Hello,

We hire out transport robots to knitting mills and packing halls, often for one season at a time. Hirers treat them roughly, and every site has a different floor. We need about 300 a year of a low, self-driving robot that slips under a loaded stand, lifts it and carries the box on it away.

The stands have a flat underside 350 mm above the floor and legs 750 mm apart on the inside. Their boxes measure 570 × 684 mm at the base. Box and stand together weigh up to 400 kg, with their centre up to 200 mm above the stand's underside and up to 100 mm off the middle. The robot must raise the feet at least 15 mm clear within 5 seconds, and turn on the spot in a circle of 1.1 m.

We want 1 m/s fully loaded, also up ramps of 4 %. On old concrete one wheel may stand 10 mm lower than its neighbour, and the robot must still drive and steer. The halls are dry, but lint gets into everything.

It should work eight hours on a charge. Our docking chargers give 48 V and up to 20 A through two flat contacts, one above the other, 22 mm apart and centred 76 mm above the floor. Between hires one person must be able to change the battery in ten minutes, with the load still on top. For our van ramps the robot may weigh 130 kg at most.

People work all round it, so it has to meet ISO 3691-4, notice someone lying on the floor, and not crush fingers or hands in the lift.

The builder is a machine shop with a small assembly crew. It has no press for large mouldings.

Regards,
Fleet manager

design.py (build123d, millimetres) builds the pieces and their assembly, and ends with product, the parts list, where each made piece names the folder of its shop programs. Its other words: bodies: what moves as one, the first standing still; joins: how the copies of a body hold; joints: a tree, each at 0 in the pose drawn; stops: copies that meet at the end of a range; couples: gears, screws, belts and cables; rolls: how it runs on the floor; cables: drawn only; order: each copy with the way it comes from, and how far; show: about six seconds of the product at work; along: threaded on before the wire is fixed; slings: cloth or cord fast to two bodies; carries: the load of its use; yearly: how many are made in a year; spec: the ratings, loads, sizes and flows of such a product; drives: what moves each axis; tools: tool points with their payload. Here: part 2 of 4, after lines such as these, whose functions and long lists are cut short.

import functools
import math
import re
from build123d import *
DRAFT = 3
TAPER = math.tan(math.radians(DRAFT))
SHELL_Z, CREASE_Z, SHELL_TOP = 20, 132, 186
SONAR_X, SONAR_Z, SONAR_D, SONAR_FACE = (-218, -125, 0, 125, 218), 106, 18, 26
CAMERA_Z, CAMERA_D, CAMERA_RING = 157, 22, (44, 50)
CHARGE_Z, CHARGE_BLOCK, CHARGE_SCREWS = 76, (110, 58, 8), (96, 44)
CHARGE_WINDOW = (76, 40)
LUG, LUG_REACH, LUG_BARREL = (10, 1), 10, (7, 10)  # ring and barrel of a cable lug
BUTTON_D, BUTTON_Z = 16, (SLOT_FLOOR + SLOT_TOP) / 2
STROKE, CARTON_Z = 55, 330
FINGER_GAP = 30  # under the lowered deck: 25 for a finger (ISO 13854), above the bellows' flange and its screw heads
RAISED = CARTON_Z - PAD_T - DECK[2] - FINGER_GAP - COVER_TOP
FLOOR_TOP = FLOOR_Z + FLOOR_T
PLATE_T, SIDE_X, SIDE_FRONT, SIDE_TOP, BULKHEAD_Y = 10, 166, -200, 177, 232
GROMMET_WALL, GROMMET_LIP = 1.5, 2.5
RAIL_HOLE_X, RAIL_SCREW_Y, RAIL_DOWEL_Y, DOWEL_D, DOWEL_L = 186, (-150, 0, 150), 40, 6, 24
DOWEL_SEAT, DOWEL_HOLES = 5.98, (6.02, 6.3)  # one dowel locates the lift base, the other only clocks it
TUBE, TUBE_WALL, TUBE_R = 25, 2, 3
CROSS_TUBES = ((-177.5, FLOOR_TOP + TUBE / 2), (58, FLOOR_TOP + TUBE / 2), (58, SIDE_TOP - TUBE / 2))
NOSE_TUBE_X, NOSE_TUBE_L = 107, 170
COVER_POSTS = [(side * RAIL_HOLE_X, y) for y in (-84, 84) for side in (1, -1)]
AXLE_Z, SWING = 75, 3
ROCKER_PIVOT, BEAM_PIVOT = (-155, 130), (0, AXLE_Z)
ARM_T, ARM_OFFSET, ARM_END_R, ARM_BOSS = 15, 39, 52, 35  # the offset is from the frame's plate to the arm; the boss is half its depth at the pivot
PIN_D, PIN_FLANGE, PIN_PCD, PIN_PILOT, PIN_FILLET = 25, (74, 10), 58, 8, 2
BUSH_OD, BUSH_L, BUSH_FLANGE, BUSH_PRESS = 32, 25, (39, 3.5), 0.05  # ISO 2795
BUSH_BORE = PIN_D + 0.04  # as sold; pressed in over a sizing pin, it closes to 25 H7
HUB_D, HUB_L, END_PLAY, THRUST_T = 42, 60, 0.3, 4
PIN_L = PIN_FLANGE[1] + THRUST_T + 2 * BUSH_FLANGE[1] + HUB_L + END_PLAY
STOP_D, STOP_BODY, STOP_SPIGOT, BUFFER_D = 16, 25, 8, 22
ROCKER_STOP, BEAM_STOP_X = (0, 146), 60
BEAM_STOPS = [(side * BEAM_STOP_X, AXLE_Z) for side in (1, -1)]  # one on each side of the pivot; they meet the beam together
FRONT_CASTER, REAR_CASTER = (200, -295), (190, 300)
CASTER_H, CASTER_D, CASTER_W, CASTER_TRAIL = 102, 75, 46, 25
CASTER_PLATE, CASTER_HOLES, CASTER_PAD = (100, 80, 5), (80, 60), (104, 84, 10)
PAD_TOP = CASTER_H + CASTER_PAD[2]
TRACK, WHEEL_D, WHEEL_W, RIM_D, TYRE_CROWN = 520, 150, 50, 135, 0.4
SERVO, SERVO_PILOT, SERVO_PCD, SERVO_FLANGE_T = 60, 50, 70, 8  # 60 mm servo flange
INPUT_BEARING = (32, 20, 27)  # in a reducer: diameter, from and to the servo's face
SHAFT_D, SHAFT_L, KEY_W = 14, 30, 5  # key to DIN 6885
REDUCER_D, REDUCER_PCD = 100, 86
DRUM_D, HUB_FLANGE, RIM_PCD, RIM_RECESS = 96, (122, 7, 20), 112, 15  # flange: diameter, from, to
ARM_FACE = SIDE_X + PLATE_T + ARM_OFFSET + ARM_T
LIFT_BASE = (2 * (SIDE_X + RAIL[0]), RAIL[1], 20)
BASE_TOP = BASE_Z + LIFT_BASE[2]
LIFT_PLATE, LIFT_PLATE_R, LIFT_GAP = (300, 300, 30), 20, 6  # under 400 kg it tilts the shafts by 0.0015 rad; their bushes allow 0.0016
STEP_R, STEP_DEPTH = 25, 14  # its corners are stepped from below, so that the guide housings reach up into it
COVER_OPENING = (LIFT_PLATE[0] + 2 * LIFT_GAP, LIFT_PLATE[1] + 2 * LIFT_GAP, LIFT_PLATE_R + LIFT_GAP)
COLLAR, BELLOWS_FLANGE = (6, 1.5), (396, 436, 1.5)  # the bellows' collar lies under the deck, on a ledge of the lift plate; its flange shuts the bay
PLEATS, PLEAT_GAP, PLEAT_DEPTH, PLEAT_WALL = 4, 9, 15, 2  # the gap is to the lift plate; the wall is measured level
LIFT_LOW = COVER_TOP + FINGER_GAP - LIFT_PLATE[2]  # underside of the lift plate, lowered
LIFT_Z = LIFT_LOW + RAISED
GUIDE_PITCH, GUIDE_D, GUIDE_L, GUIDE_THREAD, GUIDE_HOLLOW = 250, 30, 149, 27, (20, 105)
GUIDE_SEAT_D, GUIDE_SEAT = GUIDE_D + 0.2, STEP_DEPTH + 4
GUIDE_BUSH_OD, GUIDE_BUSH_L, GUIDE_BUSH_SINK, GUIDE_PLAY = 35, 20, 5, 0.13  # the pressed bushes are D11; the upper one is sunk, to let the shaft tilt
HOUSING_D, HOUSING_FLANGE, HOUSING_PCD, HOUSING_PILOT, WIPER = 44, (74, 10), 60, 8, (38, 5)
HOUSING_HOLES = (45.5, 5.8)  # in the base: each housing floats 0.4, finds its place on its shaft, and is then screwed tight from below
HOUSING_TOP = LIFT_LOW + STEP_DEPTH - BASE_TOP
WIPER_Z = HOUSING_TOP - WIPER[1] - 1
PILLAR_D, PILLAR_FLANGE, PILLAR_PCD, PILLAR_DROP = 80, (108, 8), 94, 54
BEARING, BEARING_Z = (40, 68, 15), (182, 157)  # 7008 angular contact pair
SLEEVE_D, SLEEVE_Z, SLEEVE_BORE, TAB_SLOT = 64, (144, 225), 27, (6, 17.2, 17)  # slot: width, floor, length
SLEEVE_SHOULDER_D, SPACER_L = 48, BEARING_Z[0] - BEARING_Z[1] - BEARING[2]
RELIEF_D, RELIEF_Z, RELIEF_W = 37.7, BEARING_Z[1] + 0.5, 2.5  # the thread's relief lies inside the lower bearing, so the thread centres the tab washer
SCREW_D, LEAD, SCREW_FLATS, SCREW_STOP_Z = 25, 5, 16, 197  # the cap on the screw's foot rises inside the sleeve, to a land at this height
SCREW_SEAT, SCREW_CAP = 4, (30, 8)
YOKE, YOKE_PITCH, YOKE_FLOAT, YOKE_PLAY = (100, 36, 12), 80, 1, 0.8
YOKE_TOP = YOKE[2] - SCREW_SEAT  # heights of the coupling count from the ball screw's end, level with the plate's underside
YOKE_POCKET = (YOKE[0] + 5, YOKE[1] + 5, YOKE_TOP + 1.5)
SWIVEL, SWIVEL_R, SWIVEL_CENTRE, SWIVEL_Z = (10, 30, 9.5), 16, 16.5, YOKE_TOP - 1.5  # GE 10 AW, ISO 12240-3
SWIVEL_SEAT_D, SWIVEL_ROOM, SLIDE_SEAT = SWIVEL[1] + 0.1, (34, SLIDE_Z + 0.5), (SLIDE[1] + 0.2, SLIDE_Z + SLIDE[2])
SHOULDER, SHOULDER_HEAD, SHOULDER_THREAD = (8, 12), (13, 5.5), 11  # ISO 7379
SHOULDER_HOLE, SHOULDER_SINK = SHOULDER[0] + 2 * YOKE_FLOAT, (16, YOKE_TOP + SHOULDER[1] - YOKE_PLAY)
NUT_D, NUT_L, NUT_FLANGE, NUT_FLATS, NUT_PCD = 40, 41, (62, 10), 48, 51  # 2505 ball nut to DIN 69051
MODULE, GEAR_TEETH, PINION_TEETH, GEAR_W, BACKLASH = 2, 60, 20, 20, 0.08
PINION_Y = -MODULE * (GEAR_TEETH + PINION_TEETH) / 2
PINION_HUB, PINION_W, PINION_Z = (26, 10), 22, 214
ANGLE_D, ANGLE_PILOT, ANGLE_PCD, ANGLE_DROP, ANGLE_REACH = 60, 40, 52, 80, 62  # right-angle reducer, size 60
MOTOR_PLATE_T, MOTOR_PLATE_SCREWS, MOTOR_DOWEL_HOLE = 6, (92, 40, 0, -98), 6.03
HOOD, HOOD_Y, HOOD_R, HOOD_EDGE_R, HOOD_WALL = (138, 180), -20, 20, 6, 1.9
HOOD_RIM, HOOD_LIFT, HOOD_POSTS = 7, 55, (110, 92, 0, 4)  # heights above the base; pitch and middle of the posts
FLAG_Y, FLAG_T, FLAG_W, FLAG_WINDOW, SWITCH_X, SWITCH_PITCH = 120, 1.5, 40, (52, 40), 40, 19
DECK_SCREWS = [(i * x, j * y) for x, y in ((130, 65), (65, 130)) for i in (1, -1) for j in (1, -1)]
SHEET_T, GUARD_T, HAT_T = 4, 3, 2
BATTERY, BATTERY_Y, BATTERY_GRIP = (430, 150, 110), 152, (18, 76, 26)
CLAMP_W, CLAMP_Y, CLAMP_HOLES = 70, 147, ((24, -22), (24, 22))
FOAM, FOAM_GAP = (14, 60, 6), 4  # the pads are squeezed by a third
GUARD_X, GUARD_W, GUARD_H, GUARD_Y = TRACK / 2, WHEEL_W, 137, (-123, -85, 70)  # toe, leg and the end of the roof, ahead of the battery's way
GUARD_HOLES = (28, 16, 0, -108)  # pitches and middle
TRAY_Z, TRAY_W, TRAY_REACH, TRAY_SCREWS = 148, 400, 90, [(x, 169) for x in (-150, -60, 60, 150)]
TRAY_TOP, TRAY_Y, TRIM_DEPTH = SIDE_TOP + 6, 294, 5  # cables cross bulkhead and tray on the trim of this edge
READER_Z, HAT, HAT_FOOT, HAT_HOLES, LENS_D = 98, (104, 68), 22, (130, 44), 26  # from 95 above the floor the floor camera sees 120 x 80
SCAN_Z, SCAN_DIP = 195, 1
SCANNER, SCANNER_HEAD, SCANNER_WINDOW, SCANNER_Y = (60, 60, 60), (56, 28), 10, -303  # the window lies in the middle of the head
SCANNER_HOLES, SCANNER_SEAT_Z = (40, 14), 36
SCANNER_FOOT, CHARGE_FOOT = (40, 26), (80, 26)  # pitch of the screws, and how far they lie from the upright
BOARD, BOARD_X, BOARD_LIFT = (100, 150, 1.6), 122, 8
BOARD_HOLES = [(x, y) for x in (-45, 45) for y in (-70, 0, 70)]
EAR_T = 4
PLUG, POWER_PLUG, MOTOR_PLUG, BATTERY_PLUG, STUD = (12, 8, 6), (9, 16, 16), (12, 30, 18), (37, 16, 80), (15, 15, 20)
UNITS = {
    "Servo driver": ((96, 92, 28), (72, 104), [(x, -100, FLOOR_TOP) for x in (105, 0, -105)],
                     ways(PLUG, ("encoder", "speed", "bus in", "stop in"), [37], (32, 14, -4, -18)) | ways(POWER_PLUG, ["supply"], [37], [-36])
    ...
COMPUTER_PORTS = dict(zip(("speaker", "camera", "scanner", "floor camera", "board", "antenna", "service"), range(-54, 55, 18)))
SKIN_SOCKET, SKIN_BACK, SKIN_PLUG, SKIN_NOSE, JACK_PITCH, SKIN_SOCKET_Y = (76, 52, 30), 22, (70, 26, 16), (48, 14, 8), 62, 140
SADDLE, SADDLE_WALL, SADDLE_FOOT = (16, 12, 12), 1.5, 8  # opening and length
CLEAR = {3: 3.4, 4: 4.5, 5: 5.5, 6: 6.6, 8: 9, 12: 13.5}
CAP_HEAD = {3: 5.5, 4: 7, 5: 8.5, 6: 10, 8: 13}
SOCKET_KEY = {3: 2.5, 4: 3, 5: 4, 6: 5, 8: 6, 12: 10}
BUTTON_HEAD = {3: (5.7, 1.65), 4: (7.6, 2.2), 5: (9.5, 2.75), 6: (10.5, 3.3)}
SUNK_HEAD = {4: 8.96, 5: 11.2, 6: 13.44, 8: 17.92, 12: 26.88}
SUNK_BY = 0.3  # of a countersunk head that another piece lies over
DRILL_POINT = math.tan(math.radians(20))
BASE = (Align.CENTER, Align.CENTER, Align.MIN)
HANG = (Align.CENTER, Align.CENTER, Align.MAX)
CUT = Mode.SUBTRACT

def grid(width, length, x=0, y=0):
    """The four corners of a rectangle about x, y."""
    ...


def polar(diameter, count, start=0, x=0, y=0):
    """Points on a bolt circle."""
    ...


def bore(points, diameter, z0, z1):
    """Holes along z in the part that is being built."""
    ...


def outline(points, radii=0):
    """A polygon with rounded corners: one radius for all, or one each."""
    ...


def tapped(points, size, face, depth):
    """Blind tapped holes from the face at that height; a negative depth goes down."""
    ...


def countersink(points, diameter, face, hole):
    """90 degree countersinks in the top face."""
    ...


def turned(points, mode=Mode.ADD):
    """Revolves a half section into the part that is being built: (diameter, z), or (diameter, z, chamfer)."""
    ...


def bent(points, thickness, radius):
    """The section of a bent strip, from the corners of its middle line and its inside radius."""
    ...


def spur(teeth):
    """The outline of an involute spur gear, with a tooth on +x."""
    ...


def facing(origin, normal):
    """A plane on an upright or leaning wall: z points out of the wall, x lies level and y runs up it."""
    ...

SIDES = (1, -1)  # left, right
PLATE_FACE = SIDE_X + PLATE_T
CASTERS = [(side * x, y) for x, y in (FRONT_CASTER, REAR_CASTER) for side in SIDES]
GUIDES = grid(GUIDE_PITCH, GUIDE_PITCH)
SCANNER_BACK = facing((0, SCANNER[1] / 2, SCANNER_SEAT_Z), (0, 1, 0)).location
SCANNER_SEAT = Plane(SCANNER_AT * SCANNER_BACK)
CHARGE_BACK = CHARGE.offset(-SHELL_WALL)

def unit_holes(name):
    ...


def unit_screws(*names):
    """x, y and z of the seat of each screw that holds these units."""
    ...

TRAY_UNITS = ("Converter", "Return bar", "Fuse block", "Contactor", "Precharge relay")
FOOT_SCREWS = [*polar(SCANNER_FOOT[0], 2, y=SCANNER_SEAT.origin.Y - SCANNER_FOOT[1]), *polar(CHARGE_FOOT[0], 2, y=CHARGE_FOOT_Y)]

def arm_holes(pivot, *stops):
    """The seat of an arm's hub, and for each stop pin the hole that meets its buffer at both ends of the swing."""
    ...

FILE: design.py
def make_rocker():
    """Drawn with x along the robot and y up; the wheel's axle stands at x = 0."""
    (y, z), crown = ROCKER_PIVOT, ROCKER_STOP[1] + 32
    tip, heel = FRONT_CASTER[1] - CASTER_PAD[1] / 2 + 6, FRONT_CASTER[1] + CASTER_PAD[1] / 2 + 15
    with BuildPart() as rocker:
        with BuildSketch():
            add(outline([(ARM_END_R, AXLE_Z), (29, crown), (-22, crown), (-48, z + 20), (y, z + ARM_BOSS), (tip + 20, PAD_TOP + 22), (tip, PAD_TOP + 10),
                         (tip, PAD_TOP), (heel, PAD_TOP), (y, z - ARM_BOSS), (-ARM_END_R, z - 24), (-ARM_END_R, AXLE_Z)],
                        [0, 28, 28, 25, 80, 10, 0, 0, 40, 80, 15, 0]))
            with Locations((0, AXLE_Z)):
                Circle(ARM_END_R)
        extrude(amount=ARM_T)
        with Locations((0, AXLE_Z)):
            Cylinder(SERVO_PILOT / 2, ARM_T, align=BASE, mode=CUT)
        countersink([(0, AXLE_Z)], SERVO_PILOT + 1, ARM_T, SERVO_PILOT)
        bore(polar(SERVO_PCD, 4, 45, y=AXLE_Z), 5, 0, ARM_T)
        bore(polar(REDUCER_PCD, 6, y=AXLE_Z), CLEAR[6], 0, ARM_T)
        arm_holes(ROCKER_PIVOT, ROCKER_STOP)
    return rocker.part


def make_rear_beam():
    """Drawn as seen from behind, with y up. Each caster pad lies in a step, and both its fillet welds run on down the shoulder.
    From there the top edge falls away, so that it stays under the power tray when the buffers are squeezed."""
    tip, shoulder = REAR_CASTER[0] + CASTER_PAD[1] / 2 - 6, REAR_CASTER[0] - CASTER_PAD[1] / 2
    half = [(72, 44), (shoulder, CASTER_H), (shoulder, PAD_TOP), (tip, PAD_TOP), (tip, PAD_TOP + 10), (shoulder, PAD_TOP + 24), (125, PAD_TOP + 24), (50, PAD_TOP)]
    radii = [20, 0, 0, 0, 0, 30, 60, 60]
    with BuildPart() as beam:
        extrude(outline(half + [(-x, y) for x, y in half[::-1]], radii + radii[::-1]), ARM_T)
        arm_holes(BEAM_PIVOT, *BEAM_STOPS)
    return beam.part


def make_caster_pad():
    with BuildPart() as pad:
        with BuildSketch():
            RectangleRounded(*CASTER_PAD[:2], 8)
        extrude(amount=CASTER_PAD[2])
        bore(grid(*CASTER_HOLES), 8, 0, CASTER_PAD[2])
    return pad.part


def make_pivot_hub():
    with BuildPart() as hub:
        turned([(BUSH_OD, 0, 0.8), (HUB_D, 0, 0.5), (HUB_D, HUB_L, 0.5), (BUSH_OD, HUB_L, 0.8)])
    return hub.part


def make_pivot_pin():
    """z = 0 is the face that bears on the frame; the journal runs in the bushes with 0.04 of play.
    With the load 100 aft the rear pin's root is bent with 130 MPa; its fillet is hardened and ground with the journal."""
    (flange, thick), journal, pilot = PIN_FLANGE, PIN_D - 0.04, PIN_D - 0.02
    with BuildPart() as pin:
        turned([(0, -PIN_PILOT), (pilot, -PIN_PILOT, 1), (pilot, 0), (flange, 0, 0.5), (flange, thick, 0.5), (journal, thick), (journal, PIN_L, 1), (0, PIN_L)])
        fillet(pin.edges().filter_by_position(Axis.Z, thick, thick).filter_by(GeomType.CIRCLE).sort_by(SortBy.RADIUS)[0], PIN_FILLET)
        bore(polar(PIN_PCD, 4, 45), CLEAR[8], 0, thick)
        tapped([(0, 0)], 8, PIN_L, -15)
    return pin.part


def make_thrust_ring():
    """Lies on the pin's flange and clears its fillet; the inner bush runs on its other face."""
    inside, outside = PIN_D + 0.1, BUSH_FLANGE[0]
    with BuildPart() as ring:
        turned([(inside, 0, PIN_FILLET + 0.2), (outside, 0, 0.3), (outside, THRUST_T), (inside, THRUST_T)])
    return ring.part


def make_washer(outside, thick, size):
    with BuildPart() as cap:
        turned([(CLEAR[size], 0), (outside, 0), (outside, thick, 0.5), (CLEAR[size], thick)])
    return cap.part


def make_stop_pin():
    """z = 0 is the shoulder that is welded to the frame. When a wheel hangs over a hole, one pin carries a rocker's moment, and two the beam's."""
    shoulder, length = ARM_OFFSET - 1, ARM_OFFSET + ARM_T
    with BuildPart() as pin:
        turned([(0, -STOP_SPIGOT), (STOP_D, -STOP_SPIGOT, 0.8), (STOP_D, 0), (STOP_BODY, 0), (STOP_BODY, shoulder, 1), (STOP_D, shoulder),
                (STOP_D, length, 0.8), (0, length)])
    return pin.part


# ======================================== Wheels ========================================
def make_wheel_rim():
    """z = 0 is the inboard face."""
    recess, head = HUB_FLANGE[0] + 1, 6
    with BuildPart() as rim:
        turned([(recess, 0, 0.5), (RIM_D, 0), (RIM_D, WHEEL_W), (DRUM_D, WHEEL_W, 0.5), (DRUM_D, RIM_RECESS, 1), (recess, RIM_RECESS)])
        bore(polar(RIM_PCD, 8), CLEAR[5], RIM_RECESS, WHEEL_W)
        bore(polar(RIM_PCD, 8), 10, WHEEL_W - head, WHEEL_W)
    return rim.part


def make_tyre():
    with BuildPart() as tyre:
        edge = WHEEL_D - 2 * TYRE_CROWN
        turned([(RIM_D, 0), (edge, 0), (WHEEL_D, WHEEL_W / 2), (edge, WHEEL_W), (RIM_D, WHEEL_W)])
        fillet(tyre.edges().filter_by(GeomType.CIRCLE).sort_by(SortBy.RADIUS)[2:4], 3)
    return tyre.part


# ======================================== Lift ========================================
DOWELS = [(side * RAIL_HOLE_X, side * RAIL_DOWEL_Y) for side in SIDES]
BASE_SCREWS = [(side * RAIL_HOLE_X, y) for side in SIDES for y in RAIL_SCREW_Y]
HOUSING_SCREWS = [p for x, y in GUIDES for p in polar(HOUSING_PCD, 4, 45, x, y)]
SWITCH_SCREWS = grid(2 * SWITCH_X, SWITCH_PITCH, y=FLAG_Y)
STANDOFFS = [(BOARD_X + x, y) for x, y in BOARD_HOLES]
FLAG_SCREWS = polar(24, 2, y=FLAG_Y + 13)
NUT_SCREWS = [p for angle in (-45, 0, 45) for p in polar(NUT_PCD, 2, angle)]
MOTOR_DOWELS = polar(MOTOR_PLATE_SCREWS[0], 2, y=MOTOR_PLATE_SCREWS[3])
BASE_TAPS = {3: SWITCH_SCREWS + STANDOFFS, 4: [p[:2] for p in unit_screws("Computer")] + grid(*HOOD_POSTS),
             6: polar(PILLAR_PCD, 4, 45) + grid(*MOTOR_PLATE_SCREWS), 8: COVER_POSTS}
BASE_THREAD = {3: 8, 4: 10, 6: LIFT_BASE[2], 8: LIFT_BASE[2]}


def make_lift_base():
    thick = LIFT_BASE[2]
    with BuildPart() as base:
        with BuildSketch():
            RectangleRounded(*LIFT_BASE[:2], 10)
            with Locations((0, PINION_Y)):
                Circle(ANGLE_D / 2 + 1, mode=CUT)
            with Locations((0, FLAG_Y)):
                RectangleRounded(*FLAG_WINDOW, 10, mode=CUT)
            with Locations(*[(side * UNITS["Computer"][2][0][0], 0) for side in SIDES]):  # air under computer and board
                RectangleRounded(56, 110, 15, mode=CUT)
        extrude(amount=thick)
        bore([(0, 0)], PILLAR_D, 0, thick)
        countersink([(0, 0)], PILLAR_D + 1, thick, PILLAR_D)
        for points, diameter in zip((GUIDES, HOUSING_SCREWS), HOUSING_HOLES):
            bore(points, diameter, 0, thick)
        bore(BASE_SCREWS, CLEAR[8], 0, thick)
        bore(MOTOR_DOWELS, DOWEL_SEAT, 0, thick)
        for point, diameter in zip(DOWELS, DOWEL_HOLES):
            bore([point], diameter, 0, thick)
        for size, points in BASE_TAPS.items():
            tapped(points, size, thick, -BASE_THREAD[size])
    return base.part


def make_pillar():
    """z = 0 is the flange's seat on the base; the two bearings stand back to back on the middle land, in N7 seats."""
    (flange, thick), seat, body = PILLAR_FLANGE, BEARING[1] - 0.02, PILLAR_D - 0.03
    upper, lower = BEARING_Z[0] - BASE_TOP, BEARING_Z[1] + BEARING[2] - BASE_TOP
    with BuildPart() as pillar:
        turned([(seat, -PILLAR_DROP, 1), (body, -PILLAR_DROP, 1), (body, 0), (flange, 0, 0.5), (flange, thick, 0.5), (seat, thick, 1),
                (seat, upper), (61, upper), (61, lower), (seat, lower)])
        bore(polar(PILLAR_PCD, 4, 45), CLEAR[6], 0, thick)
    return pillar.part


def make_nut_sleeve():
    """z = 0 is the shoulder on the upper bearing; the foot is threaded M40 x 1.5 for the round nut."""
    shoulder = BEARING_Z[0] + BEARING[2]
    foot, top, relief = SLEEVE_Z[0] - shoulder, SLEEVE_Z[1] - shoulder, RELIEF_Z - shoulder
    journal, floor, way, land = BEARING[0] + 0.01, top + GEAR_W - NUT_L - 1, SCREW_CAP[0] + 1, SCREW_STOP_Z - shoulder
    with BuildPart() as sleeve:
        turned([(way, foot, 0.5), (BEARING[0], foot, 1.2), (BEARING[0], relief), (RELIEF_D, relief), (RELIEF_D, relief + RELIEF_W), (journal, relief + RELIEF_W),
                (journal, 0), (SLEEVE_SHOULDER_D, 0), (SLEEVE_SHOULDER_D, 2), (SLEEVE_D, 2, 0.5), (SLEEVE_D, top, 0.5), (NUT_D, top, 0.5), (NUT_D, floor),
                (SLEEVE_BORE, floor), (SLEEVE_BORE, land), (way, land)])
        tapped(NUT_SCREWS, 6, top, -17)
        with BuildSketch(Plane.YZ.offset(TAB_SLOT[1])):
            with Locations((0, foot)):
                SlotOverall(2 * TAB_SLOT[2], TAB_SLOT[0], rotation=90)
        extrude(amount=5, mode=CUT)
    return sleeve.part


def make_bearing_spacer():
    """Ground to the length of the pillar's land, so that the round nut is tightened hard on the inner rings and the pair keeps its own preload."""
    inside = BEARING[0] + 0.1
    with BuildPart() as spacer:
        turned([(inside, 0, 0.5), (SLEEVE_SHOULDER_D, 0, 0.3), (SLEEVE_SHOULDER_D, SPACER_L, 0.3), (inside, SPACER_L, 0.5)])
    return spacer.part


def make_lift_gear():
    with BuildPart() as gear:
        extrude(spur(GEAR_TEETH), GEAR_W, dir=(0, 0, 1))
        turned([(0, 0), (NUT_D + 1, 0), (NUT_D, 0.5), (NUT_D, GEAR_W - 0.5), (NUT_D + 1, GEAR_W), (0, GEAR_W)], CUT)
        bore(NUT_SCREWS, CLEAR[6], 0, GEAR_W)
        bore(polar(86, 6, 30), 18, 0, GEAR_W)
    return gear.part


def keyway(z0, z1):
    """A keyway on +x, for the bore that is being built."""
    with Locations((0, 0, z0)):
        Box(SHAFT_D / 2 + 2.3, KEY_W, z1 - z0, align=(Align.MIN, Align.CENTER, Align.MIN), mode=CUT)


def make_lift_pinion():
    hub, long = PINION_HUB
    with BuildPart() as pinion:
        extrude(Pos(0, 0, long) * spur(PINION_TEETH), PINION_W, dir=(0, 0, 1))
        turned([(0, 0), (hub, 0, 0.5), (hub, long), (0, long)])
        turned([(0, 0), (SHAFT_D + 1, 0), (SHAFT_D, 0.5), (SHAFT_D, long + PINION_W), (0, long + PINION_W)], CUT)
        keyway(0, long + PINION_W)
    return pinion.part


def make_motor_plate():
    """z = 0 lies on the base, and the reducer hangs under it; two dowels fix the gears' centres."""
    width, length, _, middle = MOTOR_PLATE_SCREWS
    with BuildPart() as plate:
        with BuildSketch():
            with Locations((0, middle + 10)):
                RectangleRounded(width + 20, length + 40, 8)
            Circle(PILLAR_FLANGE[0] / 2 + 1, mode=CUT)
        extrude(amount=MOTOR_PLATE_T)
        bore([(0, PINION_Y)], ANGLE_PILOT, 0, MOTOR_PLATE_T)
        bore(polar(ANGLE_PCD, 4, 45, y=PINION_Y), CLEAR[5], 0, MOTOR_PLATE_T)
        bore(grid(*MOTOR_PLATE_SCREWS), 7, 0, MOTOR_PLATE_T)
        bore(MOTOR_DOWELS, MOTOR_DOWEL_HOLE, 0, MOTOR_PLATE_T)
    return plate.part


HOOD_TOP = HOOD_LIFT + HOOD_WALL


def hood_form(inset, low):
    """The gear hood as a solid: its outside, or with inset the room inside it."""
    grow = (HOOD_RIM - low) * TAPER - inset
    with BuildPart() as form:
        with BuildSketch(Plane.XY.offset(low)):
            with Locations((0, HOOD_Y)):
                RectangleRounded(HOOD[0] + 2 * grow, HOOD[1] + 2 * grow, HOOD_R + grow)
        extrude(amount=HOOD_TOP - inset - low, taper=DRAFT)
        fillet(form.edges().group_by(Axis.Z)[-1], HOOD_EDGE_R - inset)
    return form.part


def make_gear_hood():
    """Keeps fingers and lint out of the gears, and their grease in; z = 0 is the top of the lift base."""
    with BuildPart() as hood:
        add(hood_form(0, HOOD_RIM))
        add(hood_form(HOOD_WALL, 0), mode=CUT)
        bore([(0, 0)], SCREW_D + 5, HOOD_LIFT - 1, HOOD_TOP)
        bore(grid(*HOOD_POSTS), 5, HOOD_LIFT - 1, HOOD_TOP)
    return hood.part


def make_guide_housing():
    """z = 0 is the flange's seat; the lowered lift plate stops on its top, inside the bellows."""
    flange, thick = HOUSING_FLANGE
    with BuildPart() as housing:
        turned([(GUIDE_BUSH_OD, -HOUSING_PILOT, 0.5), (HOUSING_D, -HOUSING_PILOT, 1), (HOUSING_D, 0), (flange, 0, 0.5), (flange, thick, 0.5),
                (HOUSING_D, thick), (HOUSING_D, HOUSING_TOP, 0.3), (WIPER[0], HOUSING_TOP, 0.5), (WIPER[0], WIPER_Z), (GUIDE_BUSH_OD, WIPER_Z, 0.5)])
        bore(polar(HOUSING_PCD, 4, 45), 5, 0, thick)
    return housing.part


def make_guide_shaft():
    """Hardened and ground h6 shafting, drilled out for lightness; z = 0 is the end that is screwed to the lift plate."""
    hollow, depth = GUIDE_HOLLOW
    with BuildPart() as shaft:
        turned([(hollow, -GUIDE_L), (GUIDE_D, -GUIDE_L, 1), (GUIDE_D, 0, 0.5), (0, 0), (0, depth - GUIDE_L + hollow / 2 * DRILL_POINT), (hollow, depth - GUIDE_L)])
        tapped([(0, 0)], 12, 0, -GUIDE_THREAD)
    return shaft.part


SCREW_POCKET, DECK_THREAD = (SCREW_FLATS + 0.1, 26, 4.5), 15
YOKE_SCREWS = polar(YOKE_PITCH, 2)
YOKE_SINK, GUIDE_SINK = (SUNK_HEAD[size] + 2 * SUNK_BY for size in (8, 12))


def make_screw_yoke():
    """z = 0 bears on the ball screw's end, whose flats stand in the pocket; the spherical bearing sits on top."""
    with BuildPart() as yoke:
        with BuildSketch(Plane.XY.offset(YOKE_TOP)):
            SlotOverall(*YOKE[:2])
        extrude(amount=-YOKE[2])
        with BuildSketch():
            RectangleRounded(*SCREW_POCKET)
        extrude(amount=-SCREW_SEAT, mode=CUT)
        bore([(0, 0)], SWIVEL_SEAT_D, SWIVEL_Z, YOKE_TOP)
        bore([(0, 0)], CLEAR[8], 0, SWIVEL_Z)
        countersink([(0, 0)], YOKE_SINK, SWIVEL_Z, CLEAR[8])
        bore(YOKE_SCREWS, 6, -SCREW_SEAT, YOKE_TOP)
    return yoke.part


def round_plate(gap, z=0):
    """The lift plate's outline at height z, grown by a gap."""
    with BuildSketch(Plane.XY.offset(z)) as sketch:
        RectangleRounded(LIFT_PLATE[0] + 2 * gap, LIFT_PLATE[1] + 2 * gap, LIFT_PLATE_R + gap)
    return sketch.sketch


def make_lift_plate():
    """400 kg that stand 100 off centre and are braked bend each shaft with 145 Nm. An M12 end screw of grade 10.9, tightened to 48 kN,
    draws it onto the floor of its seat, and that joint stays shut to 210 Nm."""
    thick = LIFT_PLATE[2]
    with BuildPart() as plate:
        extrude(round_plate(0), thick - COLLAR[1])
        extrude(round_plate(-COLLAR[0]), thick)
        with BuildSketch():
            with GridLocations(GUIDE_PITCH + 2 * STEP_R, GUIDE_PITCH + 2 * STEP_R, 2, 2):
                RectangleRounded(4 * STEP_R, 4 * STEP_R, STEP_R)
        extrude(amount=STEP_DEPTH, mode=CUT)
        with Locations(*[(x, y, STEP_DEPTH) for x, y in GUIDES]):
            Cone(GUIDE_SEAT_D / 2 + 0.5, GUIDE_SEAT_D / 2, 0.5, align=BASE, mode=CUT)
        bore(GUIDES, GUIDE_SEAT_D, 0, GUIDE_SEAT)
        bore(GUIDES, CLEAR[12], 0, thick)
        countersink(GUIDES, GUIDE_SINK, thick, CLEAR[12])
        with BuildSketch():
            SlotOverall(*YOKE_POCKET[:2])
        extrude(amount=YOKE_POCKET[2], mode=CUT)
        for diameter, depth in (SWIVEL_ROOM, SLIDE_SEAT):
            bore([(0, 0)], diameter, 0, depth)
        bore(YOKE_SCREWS, SHOULDER_HOLE, 0, thick)
        bore(YOKE_SCREWS, *SHOULDER_SINK, thick)
        tapped(DECK_SCREWS, 6, thick, -DECK_THREAD)
        tapped(FLAG_SCREWS, 4, 0, 10)
    return plate.part


# ======================================== Bent brackets ========================================
# Each is drawn with its section on x and z and its width along y.
FLAG_SHORT = LIFT_LOW - BASE_TOP - 1
FLAG_LONG = FLAG_SHORT + STROKE - 5
MID = SHEET_T / 2
FLAG_LINE = [(22, -FLAG_T / 2), (0, -FLAG_T / 2), (0, -FLAG_LONG)]
CLAMP_H, CLAMP_REACH = BATTERY[2] + FOAM_GAP, 28
CLAMP_LINE = [(34, MID), (MID, MID), (MID, CLAMP_H + MID), (-CLAMP_REACH, CLAMP_H + MID)]
GUARD_LINE = [(GUARD_Y[0], GUARD_T / 2), (GUARD_Y[1], GUARD_T / 2), (GUARD_Y[1], GUARD_H), (GUARD_Y[2], GUARD_H)]
HAT_H = READER_Z - FLOOR_TOP
HAT_LINE = [(side * (HAT[0] / 2 + out), z) for side in (-1, 1)
            for out, z in ((0, HAT_H - HAT_T / 2), (0, HAT_T / 2), (HAT_FOOT, HAT_T / 2))[::side]]
TRAY_LINE = [(TRAY_REACH, MID), (MID, MID), (MID, TRAY_TOP - TRAY_Z)]
SCANNER_RISE, SCANNER_H, DIP = SCANNER_SEAT.origin.Z - FLOOR_TOP, SHELL_TOP - 5 - FLOOR_TOP, math.radians(SCAN_DIP)
SCANNER_LINE = [(SCANNER_FOOT[1] + 12, MID), *[((z - SCANNER_RISE) * math.tan(DIP) - MID / math.cos(DIP), z) for z in (MID, SCANNER_H)]]
CHARGE_RISE, CHARGE_H = CHARGE_BACK.origin.Z - FLOOR_TOP, 82
CHARGE_LINE = [(CHARGE_FOOT[1] + 12, MID), *[(MID / math.cos(math.radians(DRAFT)) + (z - CHARGE_RISE) * TAPER, z) for z in (MID, CHARGE_H)]]
# Where the brackets stand
TRAY_AT = Location((0, BULKHEAD_Y + PLATE_T, TRAY_Z), (0, 0, 90))
SCANNER_FOOT_AT = Location((0, SCANNER_SEAT.origin.Y, FLOOR_TOP), (0, 0, -90))
CHARGE_FOOT_AT = Location((0, CHARGE_BACK.origin.Y, FLOOR_TOP), (0, 0, -90))
BULKHEAD = facing((0, BULKHEAD_Y, 0), (0, 1, 0))


def strip_body(line, thick, width):
    extrude(Plane.XZ * bent(line, thick, thick), width / 2, both=True)


def pierce(place, plane, points, diameter):
    """Holes that are given on a plane of the robot, in a bracket that stands at place."""
    with Locations(*[place.inverse() * plane.location * Pos(x, y) for x, y in points]):
        Cylinder(diameter / 2, 4 * SHEET_T, mode=CUT)


def make_lift_flag():
    """The short edge darkens one switch at the bottom of the stroke; the long edge clears the other at the top."""
    with BuildPart() as flag:
        strip_body(FLAG_LINE, FLAG_T, FLAG_W)
        with Locations((0, 0, -FLAG_SHORT)):
            Box(10, FLAG_W, FLAG_LONG, align=(Align.CENTER, Align.MIN, Align.MAX), mode=CUT)
        bore([(y - FLAG_Y, x) for x, y in FLAG_SCREWS], CLEAR[4], -FLAG_T, 0)
    return flag.part


def make_battery_clamp():
    with BuildPart() as clamp:
        strip_body(CLAMP_LINE, SHEET_T, CLAMP_W)
        bore(CLAMP_HOLES, 5, 0, SHEET_T)
    return clamp.part


def make_wheel_guard():
    with BuildPart() as guard:
        strip_body(GUARD_LINE, GUARD_T, GUARD_W)
        bore([(y, x) for x, y in grid(*GUARD_HOLES)], 5, 0, GUARD_T)
    return guard.part


def make_camera_bracket():
    """Bridges the window in the floor plate; the floor camera looks down through its roof."""
    with BuildPart() as bracket:
        strip_body(HAT_LINE, HAT_T, HAT[1])
        bore(grid(*HAT_HOLES), CLEAR[4], 0, HAT_T)
        bore([(0, 0)], LENS_D + 1, HAT_H - HAT_T, HAT_H)
        bore(unit_holes("Floor camera"), 4, HAT_H - HAT_T, HAT_H)
    return bracket.part


def make_power_tray():
    with BuildPart() as tray:
        strip_body(TRAY_LINE, SHEET_T, TRAY_W)
        pierce(TRAY_AT, BULKHEAD.offset(PLATE_T), TRAY_SCREWS, 6)
        pierce(TRAY_AT, Plane.XY.offset(TRAY_Z), [p[:2] for p in unit_screws(*TRAY_UNITS)], 4)
    return tray.part


def make_scanner_bracket():
    with BuildPart() as bracket:
        strip_body(SCANNER_LINE, SHEET_T, SCANNER[0])
        pierce(SCANNER_FOOT_AT, Plane.XY.offset(FLOOR_TOP), FOOT_SCREWS[:2], 5)
        pierce(SCANNER_FOOT_AT, SCANNER_SEAT, grid(*SCANNER_HOLES), CLEAR[4])
    return bracket.part


def make_charge_bracket():
    """Backs the shell where the charger pushes on it."""
    with BuildPart() as bracket:
        strip_body(CHARGE_LINE, SHEET_T, CHARGE_BLOCK[0] + 6)
        pierce(CHARGE_FOOT_AT, Plane.XY.offset(FLOOR_TOP), FOOT_SCREWS[2:], 5)
        pierce(CHARGE_FOOT_AT, CHARGE_BACK, grid(*CHARGE_SCREWS), 4)
        with BuildSketch(Plane(CHARGE_FOOT_AT.inverse() * CHARGE_BACK.location)):
            RectangleRounded(*CHARGE_WINDOW, 5)
        extrude(amount=5, both=True, mode=CUT)
    return bracket.part


def make_controller_board():
    with BuildPart() as board:
        with BuildSketch():
            RectangleRounded(*BOARD[:2], 3)
        extrude(amount=BOARD[2])
        bore(BOARD_HOLES, 3.2, 0, BOARD[2])
    return board.part


# ======================================== Bought units ========================================
def make_ring(inside, outside, length, chamfer=0.3):
    """Bushes, wipers and sleeves."""
    with BuildPart() as ring:
        turned([(inside, 0), (outside, 0, chamfer), (outside, length), (inside, length, chamfer)])
    return ring.part


def make_pivot_bush():
    """z = 0 is the underside of the flange."""
    flange, thick = BUSH_FLANGE
    with BuildPart() as bush:
        turned([(BUSH_BORE, thick - BUSH_L), (BUSH_OD + BUSH_PRESS, thick - BUSH_L, 0.5), (BUSH_OD + BUSH_PRESS, 0), (flange, 0), (flange, thick),
                (BUSH_BORE, thick, 0.8)])
    return bush.part


def plug(plane, kind=PLUG):
    """A keyed socket with its plug, or a stud with its boot, standing on a face of the unit that is being built."""
    with Locations(plane):
        if kind == STUD:
            Cone(kind[0] / 2, kind[0] / 2 - 1, kind[2], align=BASE)
        else:
            Box(*kind, align=BASE)
            with Locations((0, kind[1] / 2, 0)):
                Box(3, 2, kind[2] - 1, align=BASE)


def servo_sockets(length):
    """Motor and brake; encoder. They point along the servo's +x."""
    return {name: (Plane((0, SERVO / 2 + 7, z), along, (1, 0, 0)).offset(11), kind)
            for name, z, along, kind in (("motor", 50 - length, (0, 1, 0), MOTOR_PLUG), ("encoder", 14 - length, (0, 0, 1), PLUG))}

def make_servo_case(length):
    """z = 0 is the mounting face, and the shaft points to +z. Behind the winding lie the brake and the encoder."""
    with BuildPart() as case:
        with BuildSketch():
            RectangleRounded(SERVO, SERVO, 4)
        extrude(amount=-SERVO_FLANGE_T)
        with BuildSketch(Plane.XY.offset(-SERVO_FLANGE_T)):
            Rectangle(SERVO, SERVO)
            with Locations(*grid(SERVO, SERVO)):
                RectangleRounded(22, 22, 5, mode=CUT)
        extrude(amount=SERVO_FLANGE_T + 28 - length)
        turned([(0, -length), (56, -length, 3), (56, 28 - length), (0, 28 - length)])
        turned([(0, 0), (SERVO_PILOT - 0.02, 0), (SERVO_PILOT - 0.02, 3, 0.5), (0, 3)])
        for socket, kind in servo_sockets(length).values():
            with Locations((0, SERVO / 2 + 5, socket.origin.Z)):
                Box(22, 18, max(kind[:2]) + 4)
            plug(socket, kind)
        bore(polar(SERVO_PCD, 4, 45), CLEAR[5], -SERVO_FLANGE_T, 0)
        bore([(0, 0)], SHAFT_D + 0.06, 12 - length, 3)
        bore([(0, 0)], 31, 64 - length, -16)
    return case.part


def key(z0, z1):
    """A parallel key on +x of the shaft that is being built."""
    with Locations((0, 0, z0)):
        Box(SHAFT_D / 2 + 2, KEY_W - 0.02, z1 - z0, align=(Align.MIN, Align.CENTER, Align.MIN))


def make_servo_rotor(length):
    shaft = SHAFT_D - 0.01
    with BuildPart() as rotor:
        turned([(0, 12.1 - length), (shaft, 12.1 - length), (shaft, 64.1 - length), (30, 64.1 - length), (30, -16.1),
                (shaft, -16.1), (shaft, SHAFT_L, 0.5), (0, SHAFT_L)])
        key(SHAFT_L - 20, SHAFT_L - 2)
    return rotor.part


def input_bearing(play, mode):
    """The bearing that locates a reducer's input sleeve, or with play its room in the case."""
    diameter, z0, z1 = INPUT_BEARING
    with Locations((0, 0, z0 - play)):
        Cylinder(diameter / 2 + play, z1 - z0 + 2 * play, align=BASE, mode=mode)


def make_hub_case():
    """The fixed part of the hub reducer; z = 0 bears on the rocker."""
    pilot = SERVO_PILOT - 0.02
    with BuildPart() as case:
        turned([(24.06, -5), (pilot, -5, 0.5), (pilot, 0), (REDUCER_D, 0, 0.5), (REDUCER_D, 12), (76, 12), (76, 36), (80, 36), (80, 42), (24.06, 42)])
        bore(polar(REDUCER_PCD, 6), 6, 0, 11.5)
        with Locations((0, 0, -ARM_T)):
            input_bearing(0.05, CUT)
    return case.part


def make_hub_output():
    """The turning drum, with the ring gear, the wheel bearings and the lip seal inside it."""
    (flange, z0, z1), drum, end = HUB_FLANGE, DRUM_D - 0.03, TRACK / 2 + WHEEL_W / 2 - ARM_FACE - 1
    with BuildPart() as hub:
        turned([(REDUCER_D + 0.2, z0), (flange, z0, 0.5), (flange, z1, 0.5), (drum, z1), (drum, end, 1), (0, end), (0, 42.1), (80.1, 42.1), (80.1, 35.9),
                (76.06, 35.9), (76.06, 12.5), (REDUCER_D + 0.2, 12.5)])
        bore(polar(RIM_PCD, 8), 5, z0, z1)
    return hub.part


def make_input_shaft(start, end):
    """A reducer's keyed input sleeve with its sun or bevel pinion; z = 0 is the servo's face."""
    with BuildPart() as shaft:
        input_bearing(0, Mode.ADD)
        bore([(0, 0)], SHAFT_D, 0, SHAFT_L)
        turned([(SHAFT_D, start, 0.5), (24, start), (24, end), (0, end), (0, SHAFT_L + 1), (SHAFT_D, SHAFT_L + 1)])
        keyway(start, SHAFT_L + 1)
    return shaft.part


ANGLE_INPUT = facing((0, -ANGLE_REACH, -ANGLE_DROP), (0, 1, 0))


def make_angle_case():
    """z = 0 is the output flange; the servo comes on from -y."""
    with BuildPart() as case:
        turned([(0, SERVO / 2 - ANGLE_DROP), (ANGLE_D, SERVO / 2 - ANGLE_DROP), (ANGLE_D, 0, 1), (ANGLE_PILOT - 0.02, 0), (ANGLE_PILOT - 0.02, 3, 0.5), (0, 3)])
        with BuildSketch(ANGLE_INPUT):
            RectangleRounded(SERVO, SERVO, 4)
        extrude(amount=ANGLE_REACH + SERVO / 2)
        bore([(0, 0)], 17.06, -ANGLE_DROP - 20, 3)
        bore(polar(ANGLE_PCD, 4, 45), 5, -12, 0)
        with Locations(ANGLE_INPUT):
            Cylinder(SERVO_PILOT / 2, 4, align=BASE, mode=CUT)
            Cylinder(24.06 / 2, ANGLE_REACH - 9, align=BASE, mode=CUT)
            input_bearing(0.05, CUT)
            with Locations(*polar(SERVO_PCD, 4, 45)):
                Cylinder(5 / 2, 12, align=BASE, mode=CUT)
    return case.part


ANGLE_SHOULDER = PINION_Z - BASE_TOP
ANGLE_TIP = ANGLE_SHOULDER + SHAFT_L


def make_angle_output():
    shaft, foot = SHAFT_D - 0.02, -ANGLE_DROP - 19.9
    with BuildPart() as output:
        turned([(0, foot), (17, foot), (17, ANGLE_SHOULDER), (shaft, ANGLE_SHOULDER), (shaft, ANGLE_TIP, 0.5), (0, ANGLE_TIP)])
        key(ANGLE_TIP - 25, ANGLE_TIP - 3)
        bore([(0, 0)], 5, ANGLE_TIP - 13, ANGLE_TIP)
    return output.part


SCREW_L, SCREW_THREAD = LIFT_LOW + STROKE - SCREW_STOP_Z, 20


def make_ball_screw():
    """z = 0 is its top end, which has two flats; both ends are tapped M8."""
    with BuildPart() as screw:
        turned([(0, -SCREW_L), (SCREW_D, -SCREW_L, 1), (SCREW_D, -SCREW_SEAT - 0.5, 1), (20, -SCREW_SEAT - 0.5), (20, 0, 0.5), (0, 0)])
        with GridLocations(SCREW_FLATS + 10, 0, 2, 1):
            Box(10, 30, SCREW_SEAT + 0.5, align=HANG, mode=CUT)
        bore([(0, 0)], 8, -SCREW_THREAD, 0)
        bore([(0, 0)], 8, -SCREW_L, SCREW_THREAD - SCREW_L)
    return screw.part


def make_ball_nut():
    """z = 0 is the underside of the flange."""
    (flange, thick), inside, body = NUT_FLANGE, SCREW_D + 0.06, NUT_D - 0.02
    with BuildPart() as nut:
        turned([(inside, -NUT_L), (body, -NUT_L, 1), (body, 0), (flange, 0), (flange, thick, 0.5), (inside, thick)])
        Box(flange, NUT_FLATS, 3 * NUT_L, mode=Mode.INTERSECT)
        bore(NUT_SCREWS, CLEAR[6], 0, thick)
    return nut.part


def make_swivel_seat():
    """The housing washer of the spherical thrust bearing, with its PTFE lining."""
    with BuildPart() as seat:
        turned([(16.5, 0), (SWIVEL[1], 0, 0.6), (SWIVEL[1], 6), (16.5, 6)])
        with Locations((0, 0, SWIVEL_CENTRE)):
            Sphere(SWIVEL_R, mode=CUT)
    return seat.part


def make_swivel_ball():
    """Its shaft washer, whose flat back slides on the PTFE washer; z = 0 is the underside of the bearing."""
    inside, _, height = SWIVEL
    with BuildPart() as ball:
        turned([(inside, 1.6), (27.5, 1.6), (27.5, height), (inside, height, 0.6)])
        with Locations((0, 0, SWIVEL_CENTRE)):
            Sphere(SWIVEL_R, mode=Mode.INTERSECT)
    return ball.part


def make_shoulder_screw():
    """z = 0 is the seat of its shoulder."""
    (shank, length), (head, high) = SHOULDER, SHOULDER_HEAD
    with BuildPart() as screw:
        turned([(0, -SHOULDER_THREAD), (6, -SHOULDER_THREAD, 0.6), (6, 0), (shank, 0), (shank, length), (head, length), (head, length + high, 0.5), (0, length + high)])
        with BuildSketch(Plane.XY.offset(length + high)):
            RegularPolygon(4 / 2, 6, major_radius=False)
        extrude(amount=-3.3, mode=CUT)
    return screw.part


def make_bearing_inner():
    with BuildPart() as ring:
        turned([(BEARING[0], 0, 1), (50, 0), (50, BEARING[2]), (BEARING[0], BEARING[2], 1)])
    return ring.part


def make_bearing_outer():
    """With its balls and seals."""
    _, outside, wide = BEARING
    with BuildPart() as ring:
        turned([(50.06, 0.5), (59, 0.5), (59, 0), (outside, 0, 1), (outside, wide, 1), (59, wide), (59, wide - 0.5), (50.06, wide - 0.5)])
    return ring.part


TAB_WASHER_T, ROUND_NUT = 1.25, (58, 9)


def make_tab_washer():
    with BuildPart() as washer:
        with BuildSketch():
            Circle(25)
            with PolarLocations(25.5, 13):  # these tabs are dished by 25 degrees
                Rectangle(5, 5)
            Circle(BEARING[0] / 2 + 0.1, mode=CUT)
            with Locations((TAB_SLOT[1] + 0.3, 0)):
                Rectangle(4, TAB_SLOT[0] - 0.3, align=(Align.MIN, Align.CENTER))
        extrude(amount=TAB_WASHER_T)
        with Locations((28 - TAB_WASHER_T / 2, 0, 0)):  # one tab is bent into a slot of the nut
            Box(TAB_WASHER_T, 5, 6, align=HANG)
    return washer.part


def make_round_nut():
    outside, thick = ROUND_NUT
    with BuildPart() as nut:
        turned([(BEARING[0], 0), (outside, 0, 0.5), (outside, thick, 3), (BEARING[0], thick)])
        with PolarLocations(outside / 2, 4):
            Box(5, 6, thick, align=BASE, mode=CUT)
    return nut.part


def make_caster_plate():
    """z = 0 is the mounting face; the swivel race hangs under it."""
    with BuildPart() as plate:
        with BuildSketch():
            RectangleRounded(*CASTER_PLATE[:2], 8)
        extrude(amount=-CASTER_PLATE[2])
        turned([(0, -5), (0, -19), (36, -19), (36, -15), (30, -15), (30, -9), (64, -9), (64, -5)])
        bore(grid(*CASTER_HOLES), CLEAR[8], -CASTER_PLATE[2], 0)
    return plate.part


CASTER_AXLE = CASTER_D / 2 - CASTER_H


def make_caster_fork():
    """The stem runs down between the twin wheels, which trail toward +y."""
    with BuildPart() as fork:
        turned([(30.06, -9.05), (64, -9.05), (64, -24, 3), (0, -24), (0, -19.1), (36.1, -19.1), (36.1, -14.95), (30.06, -14.95)])
        stem = outline([(-24, -22), (CASTER_TRAIL - 12, CASTER_AXLE - 14), (CASTER_TRAIL + 15, CASTER_AXLE - 14),
                        (CASTER_TRAIL + 15, -45), (24, -22)], [0, 10, 10, 10, 0])
        extrude(Plane.YZ * stem, 6, both=True)
        with Locations(Plane.YZ * Pos(CASTER_TRAIL, CASTER_AXLE)):
            Cylinder(12.06 / 2, 12, mode=CUT)
    return fork.part


def make_caster_wheels():
    half = [(12, 6.2), (24, 6.2), (24, 7), (CASTER_D, 7, 2), (CASTER_D, CASTER_W / 2, 2), (56, CASTER_W / 2), (52, CASTER_W / 2 - 3), (0, CASTER_W / 2 - 3)]
    with BuildPart() as wheels:
        turned(half + [(d, -z, *edge) for d, z, *edge in half[::-1]])
    return wheels.part


FLOOR_CAMERA_SOCKET = facing((-UNITS["Floor camera"][0][0] / 2, 0, 12), (-1, 0, 0))


def make_unit(name):
    """An electric unit in its case, with a mounting ear at each end and its sockets on top."""
    (width, length, height), (_, pitch), _, sockets = UNITS[name]
    with BuildPart() as unit:
        with BuildSketch():
            RectangleRounded(width, pitch + 12, 3)
        extrude(amount=EAR_T)
        with BuildSketch():
            RectangleRounded(width, length, 3)
        extrude(amount=height)
        for x, y, kind in sockets.values():
            plug(Plane.XY.offset(height).shift_origin((x, y, height)), kind)
        bore(unit_holes(name), CLEAR[4], 0, EAR_T)
        if name in ("Servo driver", "Converter", "Brake chopper"):  # cooling ribs
            with Locations(*grid(width, 0)[:2]):
                with GridLocations(0, 6, 1, int(length / 6) - 1):
                    with Locations((0, 0, EAR_T)):
                        Box(8, 3, height, align=BASE, mode=CUT)
        if name == "Floor camera":  # lens with its ring light
            Cylinder(LENS_D / 2, 3, align=HANG)
            plug(FLOOR_CAMERA_SOCKET)
        if name == "Computer":
            with Locations((0, 0, height)):
                with GridLocations(7, 0, 12, 1):
                    Box(4, length, 8, align=HANG, mode=CUT)
            for y in COMPUTER_PORTS.values():
                plug(facing((-width / 2, y, height / 2 + 3), (-1, 0, 0)))
    return unit.part


BATTERY_SOCKETS = {name: facing((BATTERY[0] / 2, -56, z), (1, 0, 0)) for name, z in (("bus", 92), ("key", 68))}
BATTERY_POLES = Plane((BATTERY[0] / 2 + BATTERY_PLUG[1] / 2, 54, 16), (0, -1, 0), (0, 0, 1))


def make_battery():
    """Its plugs and its grip are on the end that faces the hatch."""
    depth, width, height = BATTERY_GRIP
    with BuildPart() as battery:
        Box(*BATTERY, align=BASE)
        fillet(battery.edges().group_by(Axis.Z)[-1].filter_by(Axis.Y), 5)
        for socket in BATTERY_SOCKETS.values():
            plug(socket)
        plug(BATTERY_POLES, BATTERY_PLUG)
        with Locations((BATTERY[0] / 2 - depth, 0, BATTERY[2] / 2)):
            Box(depth, width, height, align=(Align.MIN, Align.CENTER, Align.MIN), mode=CUT)
            Box(depth - 4, width, height + 14, align=(Align.MIN, Align.CENTER, Align.MIN), mode=CUT)
    return battery.part


def make_bellows_flange():
    with BuildPart() as flange:
        with BuildSketch():
            RectangleRounded(*BELLOWS_FLANGE[:2], 10)
            RectangleRounded(*COVER_OPENING, mode=CUT)
        extrude(amount=BELLOWS_FLANGE[2])
        bore(COVER_POSTS, CLEAR[5], 0, BELLOWS_FLANGE[2])
    return flange.part


def make_bellows():
    """Keeps hands and lint out of the lift; z = 0 is the top of its flange."""
    height = FINGER_GAP + RAISED - BELLOWS_FLANGE[2] - COLLAR[1]
    with BuildPart() as bellows:
        for wall, mode in ((PLEAT_WALL, Mode.ADD), (0, CUT)):
            loft([round_plate(PLEAT_GAP + wall + k % 2 * PLEAT_DEPTH, height * k / (2 * PLEATS)) for k in range(2 * PLEATS + 1)], ruled=True, mode=mode)
    return bellows.part


def make_bellows_collar():
    with BuildPart() as collar:
        extrude(round_plate(PLEAT_GAP + 2 * PLEAT_WALL), COLLAR[1])
        extrude(round_plate(0.2 - COLLAR[0]), COLLAR[1], mode=CUT)
    return collar.part


SKIN_SEAT_Y, SKIN_SEAT_Z = (SKIN_BACK + SKIN_SOCKET[1]) / 2, SKIN_SOCKET[2] - SKIN_PLUG[2]


def skin_nose(play):
    """The plug's nose; one corner is cut off, so that it goes in one way only."""
    x, y = (size / 2 + play for size in SKIN_NOSE[:2])
    return outline([(-x, -y), (x, -y), (x, y - 5), (x - 5, y), (-x, y)], 1)


def make_skin_socket():
    """Its tall back begins at y = 0; the plug stands on the step in front of it."""
    (width, depth, height), corner = SKIN_SOCKET, (Align.CENTER, Align.MIN, Align.MIN)
    with BuildPart() as socket:
        Box(width, depth, SKIN_SEAT_Z, align=corner)
        Box(width, SKIN_BACK, height, align=corner)
        extrude(Pos(0, SKIN_SEAT_Y, SKIN_SEAT_Z) * skin_nose(0.2), SKIN_NOSE[2] + 0.5, dir=(0, 0, -1), mode=CUT)
        bore(polar(JACK_PITCH, 2, y=SKIN_SEAT_Y), 3, 2, SKIN_SEAT_Z)
    return socket.part


def make_skin_plug():
    """z = 0 lies on the socket; the cables leave its hood toward +y."""
    with BuildPart() as hood:
        add(make_block(SKIN_PLUG, 2))
        extrude(skin_nose(0), SKIN_NOSE[2], dir=(0, 0, -1))
        bore(polar(JACK_PITCH, 2), CLEAR[3], 0, SKIN_PLUG[2])
    return hood.part


SCANNER_SOCKETS = {name: Plane((x, 0, 0), (1, 0, 0), (0, 0, -1)) for name, x in (("safety", -14), ("data", 14))}


def make_scanner():
    """The beam leaves by the window round the middle of its head."""
    (head, high), neck = SCANNER_HEAD, SCANNER[2]
    sill, lintel = (neck + (high + way * SCANNER_WINDOW) / 2 for way in (-1, 1))
    with BuildPart() as scanner:
        with BuildSketch():
            RectangleRounded(*SCANNER[:2], 5)
        extrude(amount=neck)
        turned([(0, neck), (head, neck), (head, sill), (head - 4, sill), (head - 6, lintel), (head - 4, lintel), (head - 6, neck + high, 2), (0, neck + high)])
        for socket in SCANNER_SOCKETS.values():
            plug(socket)
        with Locations(SCANNER_BACK):
            with Locations(*grid(*SCANNER_HOLES)):
                Cylinder(4 / 2, 8, align=HANG, mode=CUT)
    return scanner.part


SONAR_L, CAMERA_L, BUTTON_L, SENSOR_NUT_T = 22, 20, 30, 4


def make_sonar():
    """z = 0 lies on the shell; the barrel is threaded M18 x 1."""
    with BuildPart() as sonar:
        turned([(0, -SONAR_L), (SONAR_D, -SONAR_L, 0.5), (SONAR_D, 0), (SONAR_FACE, 0), (SONAR_FACE, 3, 1.2), (14, 3), (13, 2), (0, 2)])
    return sonar.part


def make_camera():
    """z = 0 lies on the shell; the barrel is threaded M22 x 1."""
    with BuildPart() as camera:
        turned([(0, -CAMERA_L), (CAMERA_D, -CAMERA_L, 0.5), (CAMERA_D, 0), (25, 0), (25, 2, 0.8), (18, 2), (17, 1), (10, 2), (0, 2.4)])
    return camera.part


def make_hex_nut(size, flats, thick):
    with BuildPart() as nut:
        with BuildSketch():
            RegularPolygon(flats / 2, 6, major_radius=False)
            Circle(size / 2, mode=CUT)
        extrude(amount=thick)
    return nut.part


def make_panel_part(name):
    """A part for a 16 mm panel hole; z = 0 lies on the band."""
    capped = [(19, 3), (17, 3), (17, 8, 1), (0, 8)]
    head = {"Stop button": [(19, 3), (13, 3), (13, 7), (26, 7), (26, 14, 2.5), (0, 15)],
            "Service port": capped, "Charger socket": capped}.get(name, [(19, 3, 0.6), (16, 3), (16, 6, 1), (0, 6)])
    with BuildPart() as part:
        turned([(0, -BUTTON_L), (BUTTON_D, -BUTTON_L, 0.5), (BUTTON_D, 0), (19, 0), *head])
        if name == "Key switch":
            with Locations((0, 0, 6)):
                Box(2, 9, 4, align=HANG, mode=CUT)
    return part.part


def make_block(size, radius=1):
    """Lamps, light bars, foam pads and the antenna: blocks with an adhesive face."""
    with BuildPart() as block:
        with BuildSketch():
            RectangleRounded(*size[:2], radius)
        extrude(amount=size[2])
    return block.part


LIGHT_BAR, CORNER_LAMP, ANTENNA, SPEAKER = (270, 26, 7), (70, 10, 18), (80, 30, 12), (110, 30, 22)


def make_speaker():
    with BuildPart() as speaker:
        add(make_block(SPEAKER, 3))
        with BuildSketch(facing((0, -SPEAKER[1] / 2, SPEAKER[2] / 2), (0, -1, 0))):
            SlotOverall(SPEAKER[0] - 14, SPEAKER[2] - 6)
        extrude(amount=-3, mode=CUT)
    return speaker.part


def make_lift_switch():
    """A slotted optical switch; its fork opens toward -x."""
    with BuildPart() as switch:
        with BuildSketch():
            RectangleRounded(10, SWITCH_PITCH + 7, 2)
            with Locations((-10, 0)):
                Rectangle(36, 13)
            with Locations((-25, 0)):
                Rectangle(16, 5, mode=CUT)
        extrude(amount=7)
        bore(polar(SWITCH_PITCH, 2, 90), CLEAR[3], 0, 7)
    return switch.part


def make_standoff(size, length):
    with BuildPart() as standoff:
        with BuildSketch():
            RegularPolygon(CAP_HEAD[size] / 2, 6, major_radius=False)
        extrude(amount=length)
        Cylinder(size / 2, 2 * size, align=HANG)
        bore([(0, 0)], size, length - 2 * size, length)
    return standoff.part


def make_cable_lug():
    """A ring lug whose barrel stands at a right angle to its ring."""
    (ring, thick), (barrel, length) = LUG, LUG_BARREL
    with BuildPart() as lug:
        with BuildSketch():
            Circle(ring / 2)
            Rectangle(LUG_REACH, barrel - 1, align=(Align.MIN, Align.CENTER))
            Circle(5.3 / 2, mode=CUT)
        extrude(amount=thick)
        with Locations((LUG_REACH, 0)):
            Cylinder(barrel / 2, length, align=BASE)
    return lug.part


def make_grommet(size):
    """Edge trim round a cable way; z = 0 is one face of the plate."""
    length, width = size
    with BuildPart() as grommet:
        for z, thick, more in ((-GROMMET_WALL, GROMMET_WALL, 2 * GROMMET_LIP), (0, PLATE_T, 0), (PLATE_T, GROMMET_WALL, 2 * GROMMET_LIP)):
            with BuildSketch(Plane.XY.offset(z)):
                SlotOverall(length + more, width + more)
                SlotOverall(length - 2 * GROMMET_WALL, width - 2 * GROMMET_WALL, mode=CUT)
            extrude(amount=thick)
    return grommet.part


def make_edge_trim():
    """z = 0 lies on the edge of the power tray."""
    with BuildPart() as trim:
        with Locations((0, 0, GROMMET_WALL)):
            Box(TRAY_W, SHEET_T + 2 * GROMMET_WALL, TRIM_DEPTH + GROMMET_WALL, align=HANG)
        fillet(trim.edges().group_by(Axis.Z)[-1].filter_by(Axis.X), GROMMET_WALL)
        Box(TRAY_W, SHEET_T, TRIM_DEPTH, align=HANG, mode=CUT)
    return trim.part


def make_cable_saddle():
    width, height, length = SADDLE
    with BuildPart() as saddle:
        Box(width + 2 * (SADDLE_WALL + SADDLE_FOOT), length, SADDLE_WALL, align=BASE)
        Box(width + 2 * SADDLE_WALL, length, height + SADDLE_WALL, align=BASE)
        Box(width, length, height, align=BASE, mode=CUT)
    return saddle.part


def make_dowel():
    with BuildPart() as dowel:
        turned([(0, 0), (DOWEL_D, 0, 0.6), (DOWEL_D, DOWEL_L, 0.6), (0, DOWEL_L)])
    return dowel.part


@functools.cache
def make_screw(standard, size, length):
    """Cap, button or countersunk socket screw; z = 0 is the bearing face, or the top of a countersunk head."""
    shank = [(0, -length), (size, -length, 0.1 * size)]
    if standard == "ISO4762":
        top, flats, head = size, SOCKET_KEY[size], [(size, 0), (CAP_HEAD[size], 0), (CAP_HEAD[size], size, 0.08 * size)]
    elif standard == "ISO7380":
        across, top = BUTTON_HEAD[size]
        flats, head = SOCKET_KEY[size] * 0.8, [(size, 0), (across, 0), (across, 0.15 * top), (0.85 * across, 0.55 * top), (0.55 * across, top)]
    else:
        top, flats, head = 0, SOCKET_KEY[size] * 0.8, [(size, (size - SUNK_HEAD[size]) / 2), (SUNK_HEAD[size], 0)]
    with BuildPart() as screw:
        turned([*shank, *head, (0, top)])
        with BuildSketch(Plane.XY.offset(top)):
            RegularPolygon(flats / 2, 6, major_radius=False)
        extrude(amount=-0.4 * size, mode=CUT)
    return screw.part


# ======================================== Where things stand ========================================
FLIP = Rot(180, 0, 0)


def across(side, x, y, z):
    """A place whose z points out to that side of the robot."""
    return facing((side * x, y, z), (side, 0, 0)).location


def upright(side, x, thick):
    """The place of a plate that is drawn along the robot and begins x from the middle."""
    return Plane.YZ.offset(x if side > 0 else -x - thick).location


def spots(place, points, z=0, flip=False):
    return [place * Pos(x, y, z) * (FLIP if flip else Pos()) for x, y in points]


HERE = Pos()
NOSE_TUBES = [Location((side * NOSE_TUBE_X, CROSS_TUBES[0][0] - (TUBE + NOSE_TUBE_L) / 2, CROSS_TUBES[0][1]), (0, 0, 90)) for side in SIDES]
PIVOTS = [across(side, PLATE_FACE, *ROCKER_PIVOT) for side in SIDES] + [BULKHEAD.location * Pos(*BEAM_PIVOT, PLATE_T)]
SIDE_PLATES = [upright(side, SIDE_X, PLATE_T) for side in SIDES]
STOPS = [across(side, PLATE_FACE, *ROCKER_STOP) for side in SIDES] + spots(BULKHEAD.location, BEAM_STOPS, PLATE_T)
HUB_Z = PIN_FLANGE[1] + THRUST_T + BUSH_FLANGE[1] + END_PLAY / 2
AXLES = [across(side, ARM_FACE, 0, AXLE_Z) for side in SIDES]
WHEELS = [across(side, TRACK / 2 - WHEEL_W / 2, 0, AXLE_Z) for side in SIDES]
WHEEL_SERVOS = [axle * Location((0, 0, -ARM_T), (0, 0, 90)) for axle in AXLES]
CASTER_SEATS = [Location((x, y, CASTER_H), (0, 0, 90 * (y > 0))) for x, y in CASTERS]
ANGLE_AT = Pos(0, PINION_Y, BASE_TOP)
LIFT_SERVO = ANGLE_AT * ANGLE_INPUT.location * Rot(0, 0, 90)
PINION_TURN = Rot(0, 0, 180 / PINION_TEETH)
LIFT_AT = Pos(0, 0, LIFT_Z)
DECK_Z = LIFT_Z + LIFT_PLATE[2]
SCREW_FOOT = Pos(0, 0, LIFT_Z - SCREW_L) * FLIP
GEAR_TOP = SLEEVE_Z[1] + GEAR_W
PINION_TOP = PINION_Z + PINION_HUB[1] + PINION_W
PINION_CAP = (20, 3)
GUIDE_BUSHES = spots(HERE, GUIDES, BASE_TOP - HOUSING_PILOT) + spots(HERE, GUIDES, BASE_TOP + WIPER_Z - GUIDE_BUSH_SINK - GUIDE_BUSH_L)
BOARD_AT = Pos(BOARD_X, 0, BASE_TOP + BOARD_LIFT)
